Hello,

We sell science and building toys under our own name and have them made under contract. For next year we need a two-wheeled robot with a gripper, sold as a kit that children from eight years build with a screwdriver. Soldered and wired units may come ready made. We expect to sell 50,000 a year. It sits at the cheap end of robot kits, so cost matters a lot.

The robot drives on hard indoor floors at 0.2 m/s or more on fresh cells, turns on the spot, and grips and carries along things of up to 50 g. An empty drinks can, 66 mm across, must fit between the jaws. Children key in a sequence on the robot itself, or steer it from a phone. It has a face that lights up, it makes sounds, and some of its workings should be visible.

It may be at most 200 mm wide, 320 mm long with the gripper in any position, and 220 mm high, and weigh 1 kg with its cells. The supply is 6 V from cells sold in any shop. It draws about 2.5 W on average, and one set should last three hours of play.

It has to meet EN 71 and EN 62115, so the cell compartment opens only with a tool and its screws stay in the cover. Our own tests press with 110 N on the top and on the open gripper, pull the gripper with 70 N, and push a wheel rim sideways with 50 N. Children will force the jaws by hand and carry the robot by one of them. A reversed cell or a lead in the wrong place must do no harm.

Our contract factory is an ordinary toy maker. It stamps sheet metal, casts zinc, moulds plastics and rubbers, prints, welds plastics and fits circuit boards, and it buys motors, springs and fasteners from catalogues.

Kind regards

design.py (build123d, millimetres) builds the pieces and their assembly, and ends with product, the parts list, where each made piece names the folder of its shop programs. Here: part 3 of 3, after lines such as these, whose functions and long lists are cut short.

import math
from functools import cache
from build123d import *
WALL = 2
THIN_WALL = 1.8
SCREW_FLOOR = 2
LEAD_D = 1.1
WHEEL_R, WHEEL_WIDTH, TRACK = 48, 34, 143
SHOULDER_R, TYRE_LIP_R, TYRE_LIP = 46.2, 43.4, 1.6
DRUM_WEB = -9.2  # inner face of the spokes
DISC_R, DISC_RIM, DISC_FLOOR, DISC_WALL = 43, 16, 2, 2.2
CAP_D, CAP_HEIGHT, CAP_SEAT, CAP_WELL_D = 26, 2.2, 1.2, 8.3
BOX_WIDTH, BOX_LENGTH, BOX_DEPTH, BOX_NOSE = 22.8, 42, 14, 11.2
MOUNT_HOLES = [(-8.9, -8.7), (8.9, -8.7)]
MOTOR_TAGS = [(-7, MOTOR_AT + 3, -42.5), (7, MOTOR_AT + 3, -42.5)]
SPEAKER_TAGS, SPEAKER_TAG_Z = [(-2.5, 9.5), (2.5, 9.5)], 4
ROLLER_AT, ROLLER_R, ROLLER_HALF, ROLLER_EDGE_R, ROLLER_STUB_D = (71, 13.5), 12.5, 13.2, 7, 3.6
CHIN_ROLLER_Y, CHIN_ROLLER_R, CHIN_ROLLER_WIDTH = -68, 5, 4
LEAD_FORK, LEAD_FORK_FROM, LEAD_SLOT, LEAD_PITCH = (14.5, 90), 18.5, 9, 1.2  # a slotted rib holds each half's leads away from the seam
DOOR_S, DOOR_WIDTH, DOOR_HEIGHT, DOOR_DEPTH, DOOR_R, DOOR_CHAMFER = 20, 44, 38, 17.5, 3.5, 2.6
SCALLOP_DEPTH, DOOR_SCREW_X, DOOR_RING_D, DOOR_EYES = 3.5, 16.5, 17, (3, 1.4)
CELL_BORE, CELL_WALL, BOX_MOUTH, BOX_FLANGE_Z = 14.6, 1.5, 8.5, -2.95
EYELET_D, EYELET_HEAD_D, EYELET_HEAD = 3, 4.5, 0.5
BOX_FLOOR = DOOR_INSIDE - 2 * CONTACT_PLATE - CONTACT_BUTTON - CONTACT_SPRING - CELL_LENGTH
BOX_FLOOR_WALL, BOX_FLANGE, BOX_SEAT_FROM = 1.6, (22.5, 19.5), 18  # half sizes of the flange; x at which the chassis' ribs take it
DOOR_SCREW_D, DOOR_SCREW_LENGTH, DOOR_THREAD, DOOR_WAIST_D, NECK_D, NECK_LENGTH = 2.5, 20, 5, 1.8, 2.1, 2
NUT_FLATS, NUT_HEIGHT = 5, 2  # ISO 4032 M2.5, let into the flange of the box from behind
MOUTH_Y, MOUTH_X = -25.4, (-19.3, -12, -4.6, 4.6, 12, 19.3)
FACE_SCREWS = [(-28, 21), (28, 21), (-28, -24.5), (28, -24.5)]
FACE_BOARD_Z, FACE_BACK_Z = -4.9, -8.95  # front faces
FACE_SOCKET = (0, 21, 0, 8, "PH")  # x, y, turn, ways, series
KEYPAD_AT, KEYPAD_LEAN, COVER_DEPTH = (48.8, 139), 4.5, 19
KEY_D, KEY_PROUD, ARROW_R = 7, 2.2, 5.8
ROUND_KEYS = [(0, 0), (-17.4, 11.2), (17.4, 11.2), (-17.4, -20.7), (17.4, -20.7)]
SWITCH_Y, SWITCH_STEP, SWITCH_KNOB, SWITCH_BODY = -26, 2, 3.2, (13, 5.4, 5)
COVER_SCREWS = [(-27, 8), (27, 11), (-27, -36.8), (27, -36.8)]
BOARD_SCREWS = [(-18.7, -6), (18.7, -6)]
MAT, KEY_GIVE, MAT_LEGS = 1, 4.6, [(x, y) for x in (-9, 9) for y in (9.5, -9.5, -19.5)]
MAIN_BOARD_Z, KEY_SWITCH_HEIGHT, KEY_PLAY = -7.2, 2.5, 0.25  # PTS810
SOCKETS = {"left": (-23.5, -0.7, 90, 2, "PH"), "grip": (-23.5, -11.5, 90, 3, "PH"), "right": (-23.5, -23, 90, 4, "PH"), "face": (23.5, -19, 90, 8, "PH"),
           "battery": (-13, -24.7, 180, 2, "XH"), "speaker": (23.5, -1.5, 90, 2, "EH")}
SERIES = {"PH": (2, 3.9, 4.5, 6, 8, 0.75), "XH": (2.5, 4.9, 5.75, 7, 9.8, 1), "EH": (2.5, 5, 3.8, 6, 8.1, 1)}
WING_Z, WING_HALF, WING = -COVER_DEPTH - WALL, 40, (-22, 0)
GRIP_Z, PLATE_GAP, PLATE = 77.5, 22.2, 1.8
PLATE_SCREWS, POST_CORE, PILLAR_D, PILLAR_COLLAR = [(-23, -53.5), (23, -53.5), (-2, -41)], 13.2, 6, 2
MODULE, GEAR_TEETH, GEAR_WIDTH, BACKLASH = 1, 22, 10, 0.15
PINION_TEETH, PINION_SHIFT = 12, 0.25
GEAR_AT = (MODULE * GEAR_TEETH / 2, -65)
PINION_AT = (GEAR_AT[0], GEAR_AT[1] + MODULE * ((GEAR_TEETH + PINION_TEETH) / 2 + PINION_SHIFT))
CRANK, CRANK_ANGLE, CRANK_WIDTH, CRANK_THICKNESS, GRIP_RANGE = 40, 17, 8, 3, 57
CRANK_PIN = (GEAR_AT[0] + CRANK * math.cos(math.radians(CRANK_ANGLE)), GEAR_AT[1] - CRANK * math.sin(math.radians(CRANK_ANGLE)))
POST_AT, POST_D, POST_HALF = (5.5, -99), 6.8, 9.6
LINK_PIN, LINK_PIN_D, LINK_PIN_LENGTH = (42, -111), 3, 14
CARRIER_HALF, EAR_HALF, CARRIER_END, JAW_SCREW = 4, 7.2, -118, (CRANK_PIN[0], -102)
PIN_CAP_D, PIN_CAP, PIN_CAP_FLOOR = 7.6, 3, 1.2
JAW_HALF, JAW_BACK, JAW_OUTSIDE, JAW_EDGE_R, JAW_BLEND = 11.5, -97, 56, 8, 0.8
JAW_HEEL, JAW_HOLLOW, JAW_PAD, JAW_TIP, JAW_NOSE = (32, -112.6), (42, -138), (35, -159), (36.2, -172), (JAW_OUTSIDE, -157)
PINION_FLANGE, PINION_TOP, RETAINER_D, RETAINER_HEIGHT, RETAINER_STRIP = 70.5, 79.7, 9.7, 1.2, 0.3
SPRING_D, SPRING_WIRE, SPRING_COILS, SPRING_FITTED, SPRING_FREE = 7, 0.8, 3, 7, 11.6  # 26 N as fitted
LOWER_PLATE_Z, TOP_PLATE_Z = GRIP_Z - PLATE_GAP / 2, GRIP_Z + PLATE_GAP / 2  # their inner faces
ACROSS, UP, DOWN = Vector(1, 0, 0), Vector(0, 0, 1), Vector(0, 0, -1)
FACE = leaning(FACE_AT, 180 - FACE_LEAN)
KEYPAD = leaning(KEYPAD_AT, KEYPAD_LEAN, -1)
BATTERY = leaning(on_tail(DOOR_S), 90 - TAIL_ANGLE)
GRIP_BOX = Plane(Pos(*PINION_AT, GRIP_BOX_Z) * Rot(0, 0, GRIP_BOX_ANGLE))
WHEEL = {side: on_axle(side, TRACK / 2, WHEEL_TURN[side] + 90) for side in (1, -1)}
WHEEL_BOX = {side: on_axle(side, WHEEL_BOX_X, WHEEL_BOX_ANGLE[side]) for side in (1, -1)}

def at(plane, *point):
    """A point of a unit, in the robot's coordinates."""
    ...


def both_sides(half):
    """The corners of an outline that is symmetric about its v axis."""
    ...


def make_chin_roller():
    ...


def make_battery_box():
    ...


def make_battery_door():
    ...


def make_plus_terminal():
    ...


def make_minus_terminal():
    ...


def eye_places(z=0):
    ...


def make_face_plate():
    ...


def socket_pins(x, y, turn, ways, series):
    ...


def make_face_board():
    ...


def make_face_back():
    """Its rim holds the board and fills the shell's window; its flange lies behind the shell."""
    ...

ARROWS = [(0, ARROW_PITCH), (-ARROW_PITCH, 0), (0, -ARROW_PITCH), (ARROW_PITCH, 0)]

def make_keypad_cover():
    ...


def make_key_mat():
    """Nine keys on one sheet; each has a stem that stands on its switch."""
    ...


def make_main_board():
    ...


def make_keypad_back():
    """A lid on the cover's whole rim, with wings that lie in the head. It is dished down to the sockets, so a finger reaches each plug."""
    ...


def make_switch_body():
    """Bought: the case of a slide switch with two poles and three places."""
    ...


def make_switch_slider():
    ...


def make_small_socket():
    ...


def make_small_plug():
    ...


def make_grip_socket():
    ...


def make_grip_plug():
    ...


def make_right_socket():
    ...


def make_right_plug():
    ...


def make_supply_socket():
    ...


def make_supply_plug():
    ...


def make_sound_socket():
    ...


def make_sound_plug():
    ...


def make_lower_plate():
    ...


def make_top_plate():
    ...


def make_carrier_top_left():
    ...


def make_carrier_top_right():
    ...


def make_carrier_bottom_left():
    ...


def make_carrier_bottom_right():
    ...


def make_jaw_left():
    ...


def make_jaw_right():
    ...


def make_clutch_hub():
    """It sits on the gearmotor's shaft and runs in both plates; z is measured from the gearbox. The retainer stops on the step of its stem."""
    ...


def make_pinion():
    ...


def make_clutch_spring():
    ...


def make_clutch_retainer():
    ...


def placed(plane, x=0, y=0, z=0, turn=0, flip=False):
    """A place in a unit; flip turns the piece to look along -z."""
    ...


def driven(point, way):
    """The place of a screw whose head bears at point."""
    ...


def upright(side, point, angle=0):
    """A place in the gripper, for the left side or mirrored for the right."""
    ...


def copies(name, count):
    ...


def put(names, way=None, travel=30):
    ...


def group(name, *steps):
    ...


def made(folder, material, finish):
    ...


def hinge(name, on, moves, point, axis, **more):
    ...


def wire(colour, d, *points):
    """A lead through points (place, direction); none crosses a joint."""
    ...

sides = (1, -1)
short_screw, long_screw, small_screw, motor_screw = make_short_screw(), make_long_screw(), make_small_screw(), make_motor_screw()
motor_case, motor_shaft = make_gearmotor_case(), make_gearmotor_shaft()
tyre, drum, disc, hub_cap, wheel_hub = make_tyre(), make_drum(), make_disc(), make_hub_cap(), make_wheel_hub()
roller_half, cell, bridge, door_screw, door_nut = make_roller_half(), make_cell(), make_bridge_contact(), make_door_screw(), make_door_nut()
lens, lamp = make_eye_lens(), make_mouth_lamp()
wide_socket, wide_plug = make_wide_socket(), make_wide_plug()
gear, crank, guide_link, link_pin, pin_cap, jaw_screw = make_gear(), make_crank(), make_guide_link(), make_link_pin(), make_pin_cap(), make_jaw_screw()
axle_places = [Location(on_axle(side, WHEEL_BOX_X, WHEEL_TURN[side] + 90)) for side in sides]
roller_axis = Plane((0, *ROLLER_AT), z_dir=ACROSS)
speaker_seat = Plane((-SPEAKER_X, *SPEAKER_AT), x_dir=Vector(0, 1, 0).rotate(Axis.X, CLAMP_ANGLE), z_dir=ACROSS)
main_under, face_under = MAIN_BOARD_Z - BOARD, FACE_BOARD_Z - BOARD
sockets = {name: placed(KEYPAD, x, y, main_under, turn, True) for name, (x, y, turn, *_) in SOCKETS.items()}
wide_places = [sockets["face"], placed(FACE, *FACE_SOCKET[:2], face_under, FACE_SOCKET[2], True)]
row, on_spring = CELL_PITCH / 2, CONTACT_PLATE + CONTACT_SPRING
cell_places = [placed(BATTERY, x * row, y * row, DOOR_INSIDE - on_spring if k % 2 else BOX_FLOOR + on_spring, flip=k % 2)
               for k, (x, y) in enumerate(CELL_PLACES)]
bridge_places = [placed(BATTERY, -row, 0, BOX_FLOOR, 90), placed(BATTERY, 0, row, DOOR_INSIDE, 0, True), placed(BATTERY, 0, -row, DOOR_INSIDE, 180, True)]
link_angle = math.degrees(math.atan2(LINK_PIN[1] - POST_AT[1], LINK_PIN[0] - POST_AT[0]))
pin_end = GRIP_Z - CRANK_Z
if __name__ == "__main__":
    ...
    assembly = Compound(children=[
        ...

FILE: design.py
        *[placed(box, *hole, -BOX_DEPTH, flip=True) * motor_screw for box in (*WHEEL_BOX.values(), GRIP_BOX) for hole in MOUNT_HOLES],  # Motor screw
        *[place * wheel_hub for place in axle_places],  # Wheel hub
        *[placed(WHEEL[side]) * drum for side in sides],  # Drum
        *[placed(WHEEL[side]) * tyre for side in sides],  # Tyre
        *[placed(WHEEL[side]) * disc for side in sides],  # Disc
        *[placed(WHEEL[side], z=DRUM_WEB + WALL + THIN_WALL) * long_screw for side in sides],  # Wheel screw
        *[placed(WHEEL[side], z=CAP_SEAT) * hub_cap for side in sides],  # Hub cap
        *[placed(roller_axis, flip=side < 0) * roller_half for side in sides],  # Roller half
        placed(Plane((0, CHIN_ROLLER_Y, CHIN_ROLLER_R), z_dir=ACROSS)) * make_chin_roller(),  # Chin roller-1
        placed(BATTERY) * make_battery_box(),  # Battery box-1
        placed(BATTERY) * make_battery_door(),  # Battery door-1
        *[place * bridge for place in bridge_places],  # Bridge contact
        placed(BATTERY, row, row, BOX_FLOOR) * make_minus_terminal(),  # Minus terminal-1
        placed(BATTERY, row, -row, BOX_FLOOR) * make_plus_terminal(),  # Plus terminal-1
        *[place * cell for place in cell_places],  # Cell
        *[placed(BATTERY, side * DOOR_SCREW_X, 0, BOX_FLANGE_Z - NUT_HEIGHT, 90) * door_nut for side in sides],  # Door nut
        *[placed(BATTERY, side * DOOR_SCREW_X, 0, DOOR_DEPTH - SCALLOP_DEPTH) * door_screw for side in sides],  # Door screw
        placed(FACE) * make_face_plate(),  # Face plate-1
        *[placed(FACE) * place * lens for place in eye_places()],  # Eye lens
        placed(FACE, z=face_under) * make_face_board(),  # Face board-1
        *[placed(FACE, x, MOUTH_Y, FACE_BOARD_Z) * lamp for x in MOUTH_X],  # Mouth lamp
        placed(FACE) * make_face_back(),  # Face back-1
        *[placed(FACE, *screw, FACE_BACK_Z - THIN_WALL, flip=True) * short_screw for screw in FACE_SCREWS],  # Face screw
        placed(KEYPAD) * make_keypad_cover(),  # Keypad cover-1
        placed(KEYPAD) * make_key_mat(),  # Key mat-1
        placed(KEYPAD, z=main_under) * make_main_board(),  # Main board-1
        placed(KEYPAD, 0, SWITCH_Y, MAIN_BOARD_Z) * make_switch_body(),  # Mode switch-1
        placed(KEYPAD, -SWITCH_STEP, SWITCH_Y, MAIN_BOARD_Z) * make_switch_slider(),  # Mode switch slider-1
        *[placed(KEYPAD, *screw, main_under, flip=True) * small_screw for screw in BOARD_SCREWS],  # Board screw
        placed(KEYPAD) * make_keypad_back(),  # Keypad back-1
        *[placed(KEYPAD, *screw, -COVER_DEPTH - WALL, flip=True) * short_screw for screw in COVER_SCREWS],  # Keypad screw
        sockets["left"] * make_small_socket(),  # Small socket-1
        sockets["left"] * make_small_plug(),  # Small plug-1
        sockets["grip"] * make_grip_socket(),  # Grip socket-1
        sockets["grip"] * make_grip_plug(),  # Grip plug-1
        sockets["right"] * make_right_socket(),  # Right socket-1
        sockets["right"] * make_right_plug(),  # Right plug-1
        sockets["battery"] * make_supply_socket(),  # Supply socket-1
        sockets["battery"] * make_supply_plug(),  # Supply plug-1
        sockets["speaker"] * make_sound_socket(),  # Sound socket-1
        sockets["speaker"] * make_sound_plug(),  # Sound plug-1
        *[place * wide_socket for place in wide_places],  # Wide socket
        *[place * wide_plug for place in wide_places],  # Wide plug
        Pos(0, 0, LOWER_PLATE_Z) * make_lower_plate(),  # Lower plate-1
        Pos(0, 0, TOP_PLATE_Z) * make_top_plate(),  # Top plate-1
        *[Pos(*screw, TOP_PLATE_Z + PLATE) * short_screw for screw in PLATE_SCREWS],  # Plate screw
        *[driven((*post, LOWER_PLATE_Z), UP) * jaw_screw for post in both_sides([POST_AT])],  # Post screw
        placed(GRIP_BOX) * motor_case,  # Grip gearmotor-1
        placed(GRIP_BOX) * motor_shaft,  # Grip gearmotor shaft-1
        placed(GRIP_BOX) * make_clutch_hub(),  # Clutch hub-1
        placed(GRIP_BOX) * make_pinion(),  # Pinion-1
        Pos(*PINION_AT, PINION_TOP) * make_clutch_spring(),  # Clutch spring-1
        Pos(*PINION_AT, PINION_TOP + SPRING_FITTED) * make_clutch_retainer(),  # Clutch retainer-1
        *[upright(side, GEAR_AT, -CRANK_ANGLE) * gear for side in sides],  # Gear
        *[upright(side, GEAR_AT, -CRANK_ANGLE) * crank for side in sides],  # Crank
        *[upright(side, CRANK_PIN) * Pos(0, 0, pin_end) * pin_cap for side in sides],  # Pin cap
        *[upright(side, CRANK_PIN) * Pos(0, 0, pin_end - PIN_CAP_FLOOR) * Rot(180, 0, 0) * small_screw for side in sides],  # Cap screw
        *[upright(side, POST_AT, link_angle) * guide_link for side in sides],  # Guide link
        *[upright(side, LINK_PIN) * Pos(0, 0, -LINK_PIN_LENGTH / 2) * link_pin for side in sides],  # Link pin
        Pos(0, 0, GRIP_Z) * make_carrier_top_left(),  # Carrier top left-1
        Pos(0, 0, GRIP_Z) * make_carrier_bottom_left(),  # Carrier bottom left-1
        Pos(0, 0, GRIP_Z) * make_carrier_top_right(),  # Carrier top right-1
        Pos(0, 0, GRIP_Z) * make_carrier_bottom_right(),  # Carrier bottom right-1
        Pos(0, 0, GRIP_Z) * make_jaw_left(),  # Jaw left-1
        Pos(0, 0, GRIP_Z) * make_jaw_right(),  # Jaw right-1
        *[upright(side, JAW_SCREW) * Pos(0, 0, SCREW_FLOOR - JAW_HALF) * Rot(180, 0, 0) * jaw_screw for side in sides],  # Jaw screw
    ])

    white, black, grey, orange, amber = "#f2f1ee plastic", "#1e1c1d plastic", "#b4b7bd plastic", "#f9761f plastic", "translucent #ee6412 plastic"
    smoked = "translucent #1e1c1d plastic"
    wheel_motor = "gearmotor 6 V 120:1, 50 rpm, 0.1 N m rated, 0.3 N m stall, 0.6 A stall, brushed 130 motor with suppression capacitors"
    grip_motor = "gearmotor 6 V 288:1, 21 rpm, 0.1 N m rated, 0.3 N m peak, 0.6 A stall, brushed 130 motor with suppression capacitors"
    mode_switch = "slide switch, two poles, three places, with detent, 0.5 A 50 V"
    face_way, key_way, door_way = FACE.z_dir, KEYPAD.z_dir, BATTERY.z_dir
    hands = {1: ("left", 1), -1: ("right", 2)}
    main_sockets, main_plugs = ([f"{name} {half}-1" for name in ("Small", "Grip", "Right", "Supply", "Wide", "Sound")] for half in ("socket", "plug"))

    def in_grip(side, point):
        return (side * point[0], point[1], GRIP_Z)

    def crank_group(k):
        return group(f"crank {k}", put(f"Crank-{k}"), put(f"Gear-{k}", DOWN))

    def arm_steps(side):
        """The upper carrier goes onto the crank's pin turned outward, and swings in over the guide link."""
        hand, k = hands[side]
        swing = {"at": list(in_grip(side, CRANK_PIN)), "axis": list(UP), "angle": 25 * side}
        return [{**put(f"Carrier top {hand}-1", DOWN), "turn": swing}, put(f"Link pin-{k}", UP), put(f"Carrier bottom {hand}-1", DOWN),
                put(f"Pin cap-{k}", DOWN), put(f"Cap screw-{k}", DOWN), put(f"Jaw {hand}-1", (0, -1, 0)), put(f"Jaw screw-{k}", DOWN)]

    def side_steps(side):
        hand, k = hands[side]
        inward = ACROSS * -side
        return [put(f"Chassis {hand}-1"), put(f"Shell {hand}-1", -inward, 70), put(f"Foot screw-{k}", inward, 60),
                put(f"Wheel hub-{k}", inward, 70), put([f"Wheel gearmotor-{k}", f"Wheel gearmotor shaft-{k}"], inward, 70),
                put([f"Motor screw-{2 * k - 1}", f"Motor screw-{2 * k}"], inward, 60)]

    def wheel_steps(side):
        hand, k = hands[side]
        outward = ACROSS * side
        return [group(f"{hand} wheel", put(f"Drum-{k}"), put(f"Tyre-{k}", outward, 40), put(f"Disc-{k}", outward, 40)),
                put(f"@{hand} wheel", outward, 40), put(f"Wheel screw-{k}", outward, 40), put(f"Hub cap-{k}", outward)]

    def out_of_plug(start, series):
        return [(at(KEYPAD, *start, z), -key_way) for z in (main_under - SERIES[series][4], WING_Z - 1)]

    def pair(name, ends, *ways):
        """A red and a black lead from the outer ways of that plug to two ends; each way is a place, a direction and, if not x, how the two lie apart."""
        pins = socket_pins(*SOCKETS[name])
        for colour, side, start, end in zip(("red", "black"), sides, (pins[0], pins[-1]), ends):
            course = [(Vector(place) + Vector(apart[0] if apart else ACROSS).normalized() * LEAD_PITCH / 2 * side, way) for place, way, *apart in ways]
            yield wire(colour, LEAD_D, *out_of_plug(start, SOCKETS[name][-1]), *course, *end)

    def in_fork(side, k):
        """The way down through a fork of the k-th pair from its tip."""
        x = side * (LEAD_FORK_FROM + 2 + 2 * k * LEAD_PITCH)
        return [((x, LEAD_FORK[0], LEAD_FORK[1] + rise), DOWN) for rise in (WALL, -WALL)]

    def tags(box):
        """How the leads come to a motor's two tags."""
        return [[(at(box, x, y, z - 0.5), box.z_dir)] for x, y, z in MOTOR_TAGS]

    ahead = Vector(0, -1, 0)
    terminals = [at(BATTERY, row, y, BOX_FLOOR - BOX_FLOOR_WALL - EYELET_HEAD) for y in (-row, row)]
    grip_tags = [at(GRIP_BOX, *tag) for tag in MOTOR_TAGS]
    leads = [
        *pair("battery", [[((11, 13, 53), DOWN), (terminals[0], door_way)], [((8, 12, 40), DOWN), ((7.5, 21, 30), -ahead), (terminals[1], door_way)]],
              ((10, 20, 122), UP, -ACROSS), ((9, 17, 138), UP, -ACROSS), ((15, 15, 144), ACROSS, UP), ((20.5, 14.5, 138), DOWN),
              *in_fork(1, 0), ((12, 14, 70), (-0.3, 0, -1))),
        *pair("right", tags(WHEEL_BOX[-1]), ((17, 22, 107), -ACROSS, DOWN), ((3, 17, 114), (-0.4, -0.1, 1), -ACROSS), ((-4, 13.5, 130), UP, -ACROSS),
              ((-10, 13, 136), -ACROSS, DOWN), ((-18, 13.5, 126), (-0.2, 0, -1)), *in_fork(-1, 0), ((-14, 11, 83), ACROSS, -ahead),
              ((5, 2, 85), ACROSS, -ahead), ((11, 1, 79), DOWN, -ahead)),
        *pair("left", tags(WHEEL_BOX[1]), ((25, 21.5, 145), UP), ((25.3, 23, 159), UP), ((25.3, 19, 164), ahead), ((25.3, 14.5, 159), DOWN),
              *in_fork(1, 2), ((24, 4, 77), (-0.1, -1, -0.4)), ((17, -20, 72.5), (-0.6, -0.8, 0), (0.8, -0.6, 0)), ((-5, -25, 73), -ACROSS, ahead),
              ((-12, -23, 68), DOWN, ahead)),
        *pair("grip", [[((-12, -28.5, 21), DOWN), (grip_tags[1], ahead)], [((1, -38, 19), (0, -0.8, -0.6)), ((-4, -50, 14), -ACROSS), (grip_tags[0], -ACROSS)]],
              ((18, 21.5, 134), (-0.2, -0.1, 1), (1, -1, 0)), ((14, 21, 149), UP), ((18.5, 17.5, 155), (0.7, -0.7, 0), (0.7, 0.7, 0)), ((22.9, 14.5, 149), DOWN),
              *in_fork(1, 1), ((21, 5, 81), (-0.2, -1, 0)), ((14, -19, 85.5), (-0.5, -0.8, 0), (0.8, -0.5, 0)), ((-8, -31, 80), (-1, -0.1, -0.5), ahead),
              ((-18, -28, 62), DOWN, -ACROSS), ((-12, -28.5, 34), DOWN, -ACROSS)),
        *pair("speaker", [[(at(speaker_seat, *tag, SPEAKER_TAG_Z), -ACROSS)] for tag in reversed(SPEAKER_TAGS)],
              ((-28.5, 21.5, 129), DOWN), ((-28.5, 21.5, 99), DOWN), ((-28.5, 16.5, 94), ahead), ((-28.5, 11.5, 99), UP), ((-26, 11.5, 152), UP)),
        *[wire(colour, LEAD_D, *out_of_plug(start, SOCKETS["face"][-1]), ((-20 + LEAD_PITCH * k, 14 + LEAD_PITCH * k, 132 + k), UP),
               ((-16.5 + LEAD_PITCH * k, 12, 167), ahead), ((-5.5 + LEAD_PITCH * k, -3, 152), (0.2, -1, -0.1)),
               (at(FACE, *end, face_under - SERIES[FACE_SOCKET[-1]][4]), face_way))
          for k, (colour, start, end) in enumerate(zip(["red", *["white"] * 6, "black"], socket_pins(*SOCKETS["face"]), socket_pins(*FACE_SOCKET)))],
    ]

    product = {
        "name": "Two-wheeled toy kit robot with gripper",
        "yearly": 50000,
        "pieces": {
            "Chassis left": made("chassis_left", "ABS", black),
            "Chassis right": made("chassis_right", "ABS", black),
            "Shell left": made("shell_left", "ABS", white),
            "Shell right": made("shell_right", "ABS", white),
            "Head left": made("head_left", "ABS", black),
            "Head right": made("head_right", "ABS", black),
            "Speaker clamp": {**made("speaker_clamp", "ABS", black), "flexible": True},
            "Wheel hub": made("wheel_hub", "acetal (POM)", black),
            "Drum": made("drum", "ABS", black),
            "Tyre": made("tyre", "TPE", "#f9761f rubber"),
            "Disc": made("disc", "ABS", grey),
            "Hub cap": made("hub_cap", "ABS", amber),
            "Roller half": made("roller_half", "ABS", amber),
            "Chin roller": made("chin_roller", "acetal (POM)", black),
            "Battery box": made("battery_box", "ABS", black),
            "Battery door": made("battery_door", "ABS", grey),
            "Face plate": made("face_plate", "ABS", black),
            "Eye lens": made("eye_lens", "PC", "translucent #3a2fe6 plastic"),
            "Face board": made("face_board", "FR4", "blue"),
            "Face back": made("face_back", "ABS", black),
            "Keypad cover": made("keypad_cover", "ABS", "translucent #cf5410 plastic"),
            "Key mat": made("key_mat", "silicone", "#a4a7ad rubber"),
            "Main board": made("main_board", "FR4", "green"),
            "Keypad back": made("keypad_back", "ABS", black),
            "Lower plate": made("lower_plate", "ABS", smoked),
            "Top plate": made("top_plate", "ABS", smoked),
            "Clutch hub": made("clutch_hub", "acetal (POM)", white),
            "Pinion": made("pinion", "PA6", white),
            "Clutch spring": made("clutch_spring", "spring steel", "steel"),
            "Gear": made("gear", "acetal (POM)", "#f4500f plastic"),
            "Crank": made("crank", "acetal (POM)", grey),
            "Pin cap": made("pin_cap", "ABS", grey),
            "Guide link": made("guide_link", "acetal (POM)", grey),
            "Carrier top left": made("carrier_top_left", "ABS", grey),
            "Carrier bottom left": made("carrier_bottom_left", "ABS", grey),
            "Carrier top right": made("carrier_top_right", "ABS", grey),
            "Carrier bottom right": made("carrier_bottom_right", "ABS", grey),
            "Jaw left": made("jaw_left", "ABS", orange),
            "Jaw right": made("jaw_right", "ABS", orange),
            "Wheel gearmotor": {"bought": wheel_motor, "finish": "#e6c420 plastic", "material": "ABS", "grams": 30},
            "Wheel gearmotor shaft": {"bought": wheel_motor, "finish": white, "material": "acetal (POM)", "grams": 1},
            "Grip gearmotor": {"bought": grip_motor, "finish": "#e6c420 plastic", "material": "ABS", "grams": 31},
            "Grip gearmotor shaft": {"bought": grip_motor, "finish": white, "material": "acetal (POM)", "grams": 1},
            "Speaker": {"bought": "speaker 28 mm, 32 ohm, 0.25 W", "finish": "zinc steel", "grams": 6},
            "Mode switch": {"bought": mode_switch, "finish": "zinc steel", "grams": 0.8},
            "Mode switch slider": {"bought": mode_switch, "finish": black, "grams": 0.2},
            "Mouth lamp": {"bought": "LED 3 mm, blue, 3 V 20 mA", "finish": "translucent #3a2fe6 plastic", "grams": 0.1},
            "Small socket": {"bought": "socket JST B2B-PH-K, 2 A", "finish": white, "grams": 0.1},
            "Small plug": {"bought": "plug JST PHR-2, 2 A", "finish": white, "grams": 0.1},
            "Grip socket": {"bought": "socket JST B3B-PH-K, 2 A", "finish": white, "grams": 0.2},
            "Grip plug": {"bought": "plug JST PHR-3, 2 A", "finish": white, "grams": 0.1},
            "Right socket": {"bought": "socket JST B4B-PH-K, 2 A", "finish": white, "grams": 0.2},
            "Right plug": {"bought": "plug JST PHR-4, 2 A", "finish": white, "grams": 0.2},
            "Supply socket": {"bought": "socket JST B2B-XH-A, 3 A", "finish": white, "grams": 0.3},
            "Supply plug": {"bought": "plug JST XHP-2, 3 A", "finish": white, "grams": 0.2},
            "Sound socket": {"bought": "socket JST B2B-EH-A, 3 A", "finish": white, "grams": 0.2},
            "Sound plug": {"bought": "plug JST EHR-2, 3 A", "finish": white, "grams": 0.1},
            "Wide socket": {"bought": "socket JST B8B-PH-K, 2 A", "finish": white, "grams": 0.4},
            "Wide plug": {"bought": "plug JST PHR-8, 2 A", "finish": white, "grams": 0.3},
            "Bridge contact": {"bought": "AA battery contact, spring and button", "finish": "nickel", "material": "spring steel", "grams": 1, "flexible": True},
            "Minus terminal": {"bought": "AA battery contact, spring with eyelet", "finish": "nickel", "material": "spring steel", "grams": 0.5, "flexible": True, "set": True},
            "Plus terminal": {"bought": "AA battery contact, button with eyelet", "finish": "nickel", "material": "mild steel S235", "grams": 0.5, "set": True},
            "Cell": {"bought": "CELL AA", "grams": 23},
            "Clutch retainer": {"bought": "push-on retaining ring for a 3 mm shaft", "finish": "blackened steel", "material": "spring steel", "grams": 0.15},
            "Link pin": {"bought": "ISO2338 3x14"},
            "Door screw": {"bought": "captive pan head screw M2.5x20, waisted, 5 of thread", "finish": "blackened steel", "material": "bolt steel 23MnB4", "grams": 0.75,
                           "threads": [{"male": True, "d": DOOR_SCREW_D, "pitch": 0.45, "from": [0, 0, DOOR_THREAD - DOOR_SCREW_LENGTH], "to": [0, 0, -DOOR_SCREW_LENGTH]}]},
            "Door nut": {"bought": "ISO4032 M2.5"},
            **{f"{name} screw": {"bought": "TAPPING 2.6x8"} for name in ("Chassis", "Shell", "Foot", "Head", "Clamp", "Face", "Keypad", "Plate")},
            "Wheel screw": {"bought": "TAPPING 2.6x12"},
            **{f"{name} screw": {"bought": "TAPPING 2.2x6.5"} for name in ("Board", "Cap")},
            **{f"{name} screw": {"bought": "TAPPING 2.2x16"} for name in ("Jaw", "Post")},
            "Motor screw": {"bought": "TAPPING 2.2x19"},
        },
        "bodies": {
            "body": ["Chassis left-1"],
            **{f"{hand} wheel": [f"{name}-{k}" for name in ("Wheel gearmotor shaft", "Wheel hub", "Drum", "Tyre", "Disc", "Wheel screw", "Hub cap")]
               for hand, k in hands.values()},
            "tail roller": copies("Roller half", 2),
            "chin roller": ["Chin roller-1"],
            "clutch": ["Grip gearmotor shaft-1", "Clutch hub-1", "Pinion-1", "Clutch spring-1", "Clutch retainer-1"],
            **{f"{hand} crank": [f"Crank-{k}", f"Gear-{k}", f"Pin cap-{k}", f"Cap screw-{k}"] for hand, k in hands.values()},
            **{f"{hand} guide": [f"Guide link-{k}"] for hand, k in hands.values()},
            **{f"{hand} jaw": [f"Jaw {hand}-1", f"Carrier top {hand}-1", f"Carrier bottom {hand}-1", f"Link pin-{k}", f"Jaw screw-{k}"] for hand, k in hands.values()},
            "slider": ["Mode switch slider-1"],
        },
        "joins": [
            *[[f"Gear-{k}", f"Crank-{k}", "press"] for k in (1, 2)],
            *[[f"Link pin-{k}", f"Carrier top {hand}-1", "press"] for hand, k in hands.values()],
            ["Clutch retainer-1", "Clutch hub-1", "press"],
            *[[f"Tyre-{k}", f"Drum-{k}", "press"] for k in (1, 2)],
            *[[f"Hub cap-{k}", f"Disc-{k}", "snap"] for k in (1, 2)],
            [*copies("Roller half", 2), "weld"],  # by ultrasound
            *[[name, "Battery box-1", "stake"] for name in ("Minus terminal-1", "Plus terminal-1")],
            *[[name, "Battery box-1", "press"] for name in copies("Door nut", 2)],
            *[[f"Bridge contact-{k}", holder, "press"] for k, holder in enumerate(("Battery box-1", "Battery door-1", "Battery door-1"), 1)],
            *[[name, "Face board-1", "solder"] for name in (*copies("Mouth lamp", 6), "Wide socket-2")],
            *[[name, "Main board-1", "solder"] for name in (*main_sockets, "Mode switch-1")],
            # the plugs hold by their own locking ramps
            *[[*mates, "press"] for mates in (*zip(main_plugs, main_sockets), ("Wide plug-2", "Wide socket-2"))],
        ],
        "joints": [
            *[hinge(f"{hand} wheel", "body", f"{hand} wheel", WHEEL[side].origin, ACROSS) for side, (hand, _) in hands.items()],
            hinge("tail roller", "body", "tail roller", (0, *ROLLER_AT), ACROSS),
            hinge("chin roller", "body", "chin roller", (0, CHIN_ROLLER_Y, CHIN_ROLLER_R), ACROSS),
            hinge("grip", "body", "left crank", in_grip(1, GEAR_AT), DOWN, range=[0, GRIP_RANGE]),
            hinge("right crank", "body", "right crank", in_grip(-1, GEAR_AT), DOWN),
            hinge("clutch", "body", "clutch", in_grip(1, PINION_AT), DOWN),
            *[hinge(f"{hand} jaw", f"{hand} crank", f"{hand} jaw", in_grip(side, CRANK_PIN), UP) for side, (hand, _) in hands.items()],
            *[hinge(f"{hand} guide", "body", f"{hand} guide", in_grip(side, POST_AT), UP) for side, (hand, _) in hands.items()],
            {"name": "mode", "type": "slide", "on": "body", "moves": "slider", "at": list(at(KEYPAD, -SWITCH_STEP, SWITCH_Y, 0)),
             "axis": list(KEYPAD.x_dir), "range": [0, 2 * SWITCH_STEP], "holds_by": ["Mode switch slider-1", "Mode switch-1"]},
        ],
        "stops": [
            {"joint": "grip", "at": 0, "between": ["Crank-1", "Lower plate-1"]},
            {"joint": "grip", "at": GRIP_RANGE, "between": ["Jaw left-1", "Jaw right-1"]},
            *[{"joint": "mode", "at": end, "between": ["Mode switch slider-1", "Mode switch-1"]} for end in (0, 2 * SWITCH_STEP)],
        ],
        "loops": [{"between": [f"{hand} guide", f"{hand} jaw"], "at": list(in_grip(side, LINK_PIN)), "axis": list(UP)} for side, (hand, _) in hands.items()],
        "couples": [
            {"follows": "right crank", "drive": "grip", "ratio": -1, "between": ["Gear-2", "Gear-1"]},
            {"follows": "clutch", "drive": "grip", "ratio": -GEAR_TEETH / PINION_TEETH, "between": ["Pinion-1", "Gear-1"]},
        ],
        "limbs": [{"name": f"key {k + 1}", "of": "Key mat-1", "box": [[x - KEY_GIVE, y - KEY_GIVE, -5.2], [x + KEY_GIVE, y + KEY_GIVE, KEY_PROUD]],
                   "at": list(at(KEYPAD, x, y + KEY_GIVE, -THIN_WALL - MAT / 2)), "axis": list(KEYPAD.x_dir), "range": [0, 9]}
                  for k, (x, y) in enumerate(ROUND_KEYS + ARROWS)],
        "rolls": {"along": [0, -1, 0], "wheels": [["left wheel", "Tyre-1"], ["right wheel", "Tyre-2"], ["chin roller", "Chin roller-1"]]},
        "drives": [
            *[{"joint": f"{hand} wheel", "by": [f"Wheel gearmotor-{k}", f"Wheel gearmotor shaft-{k}"], "rated": 0.1, "peak": 0.3, "speed": 300}
              for hand, k in hands.values()],
            # the controller ends a grip at the rated torque, by the motor's current; with a friction of 0.2 the clutch slips at the peak
            {"joint": "grip", "by": ["Grip gearmotor-1", "Grip gearmotor shaft-1"], "rated": 0.15, "peak": 0.27, "speed": 68},
        ],
        "tools": [{"on": "Jaw left-1", "at": [JAW_HOLLOW[0], JAW_HOLLOW[1], GRIP_Z], "payload_kg": 0.05}],
        # Rails: four AA cells give 6 V through a resettable fuse of 1.5 A and a transistor of 4 A, which the mode switch turns off to cut all drives.
        # 6 V feeds four H-bridges (1 A each) and the face lamps (0.14 A); a regulator gives 3.3 V, 35 mA to controller, memory and Bluetooth module.
        # Wheel and grip motors (0.3 A, 0.6 A stalled): one bridge, one shunt and one red and black pair of 26 AWG each. Speaker: the fourth bridge and a pair.
        # The controller reads the shunts: it ramps each motor up, cuts one that draws 0.45 A for half a second, and ends a grip at 0.27 A.
        # Face: a lead of eight cores, with 6 V, ground and six signals to the transistors of the lamps. There is no brake, encoder or fan.
        # Each lead is on its motor, contact or speaker beforehand, and is plugged in once the keypad stands; its slack lies as a loop in the head.
        "cables": leads,
        "order": [
            group("face board", put("Face board-1"), put(copies("Mouth lamp", 6), face_way), put("Wide socket-2", -face_way)),
            group("face", put("Face plate-1"), put(copies("Eye lens", 4), -face_way), put("@face board", -face_way), put("Face back-1", -face_way),
                  put(copies("Face screw", 4), -face_way), put("Wide plug-2", -face_way)),
            group("main board", put("Main board-1"), put(["Mode switch-1", "Mode switch slider-1"], key_way),
                  put(main_sockets, -key_way)),
            group("keypad", put("Keypad cover-1"), put("Key mat-1", -key_way), put("@main board", -key_way), put(copies("Board screw", 2), -key_way),
                  put("Keypad back-1", -key_way), put(copies("Keypad screw", 4), -key_way)),
            group("battery box", put("Battery box-1"), put(["Bridge contact-1", "Minus terminal-1", "Plus terminal-1"], door_way, 60),
                  put(copies("Door nut", 2), -door_way, 60)),
            group("door", put("Battery door-1"), put(["Bridge contact-2", "Bridge contact-3"], -door_way), put(copies("Door screw", 2), door_way)),
            group("tail roller", put("Roller half-1"), put("Roller half-2", -ACROSS)),
            group("clutch", put("Clutch hub-1"), put("Pinion-1", UP), put("Clutch spring-1", UP), put("Clutch retainer-1", UP)),
            *map(crank_group, (1, 2)),
            group("gripper", put("Lower plate-1"), put("@clutch", UP, 40), put(["Grip gearmotor-1", "Grip gearmotor shaft-1"], DOWN),
                  put(["Motor screw-5", "Motor screw-6"], DOWN, 50), put("@crank 1", UP, 40), put("@crank 2", UP, 40), put(copies("Guide link", 2), UP),
                  put("Top plate-1", UP), put(copies("Plate screw", 3), UP), put(copies("Post screw", 2), DOWN), *arm_steps(1), *arm_steps(-1)),
            group("right side", *side_steps(-1)),
            group("right head", put("Head right-1"), put("Speaker-1", ACROSS, 70), put("Speaker clamp-1", ACROSS, 70), put(copies("Clamp screw", 2), ACROSS, 70)),
            *side_steps(1),
            put("@gripper", -ACROSS, 110), put("@battery box", -ACROSS, 50), put("@tail roller", -ACROSS, 40), put("Chin roller-1", -ACROSS), put("@face", -ACROSS, 60),
            put("@right side", -ACROSS, 110), put(copies("Chassis screw", 6), -ACROSS, 60), put(copies("Shell screw", 2), -ACROSS, 60),
            put("@keypad", KEYPAD.y_dir, 100), {"put": main_plugs, "path": [list(-key_way * 14), list(KEYPAD.y_dir * 100)]},
            put("Head left-1", ACROSS, 60), put("@right head", -ACROSS, 70), put(copies("Head screw", 3), -ACROSS, 80),
            *wheel_steps(1), *wheel_steps(-1),
            put(copies("Cell", 4), door_way, 60), put("@door", door_way),
        ],
        "show": [
            {"light": True, "seconds": 0.4},
            {"move": {"roll": 200}, "seconds": 1.4},
            {"move": {"grip": GRIP_RANGE}, "seconds": 1},
            {"move": {"roll": 0}, "seconds": 1.4},
            {"move": {"grip": 0}, "seconds": 1},
        ],
        "spec": {"size": [177, 260, 195], "grams": 905, "volts": 6, "watts": 2.5, "run_hours": 3, "use": "toy", "loads": [
            {"on": "Head left-1", "newtons": 110, "way": list(DOWN), "at": [5, 15, 190.5]},  # the pressure test for toys
            {"on": "Drum-1", "newtons": 50, "way": list(-ACROSS), "at": [(TRACK + WHEEL_WIDTH) / 2 - TYRE_LIP, 0, WHEEL_R + DISC_R + 1]},  # a hand on the rim
            {"on": "Jaw left-1", "newtons": 8.5, "way": list(UP), "at": [JAW_HOLLOW[0] + 1, JAW_HOLLOW[1], GRIP_Z - JAW_HALF]},  # carried by one jaw
            {"on": "Jaw left-1", "newtons": 55, "way": [0, 1, 0], "at": [JAW_TIP[0] + 1, JAW_TIP[1], GRIP_Z]},  # half the pressure test, on the open jaws
            {"on": "Jaw left-1", "newtons": 70, "way": list(ACROSS), "at": [*JAW_TIP, GRIP_Z]},  # the tension test for toys
        ]},
    }
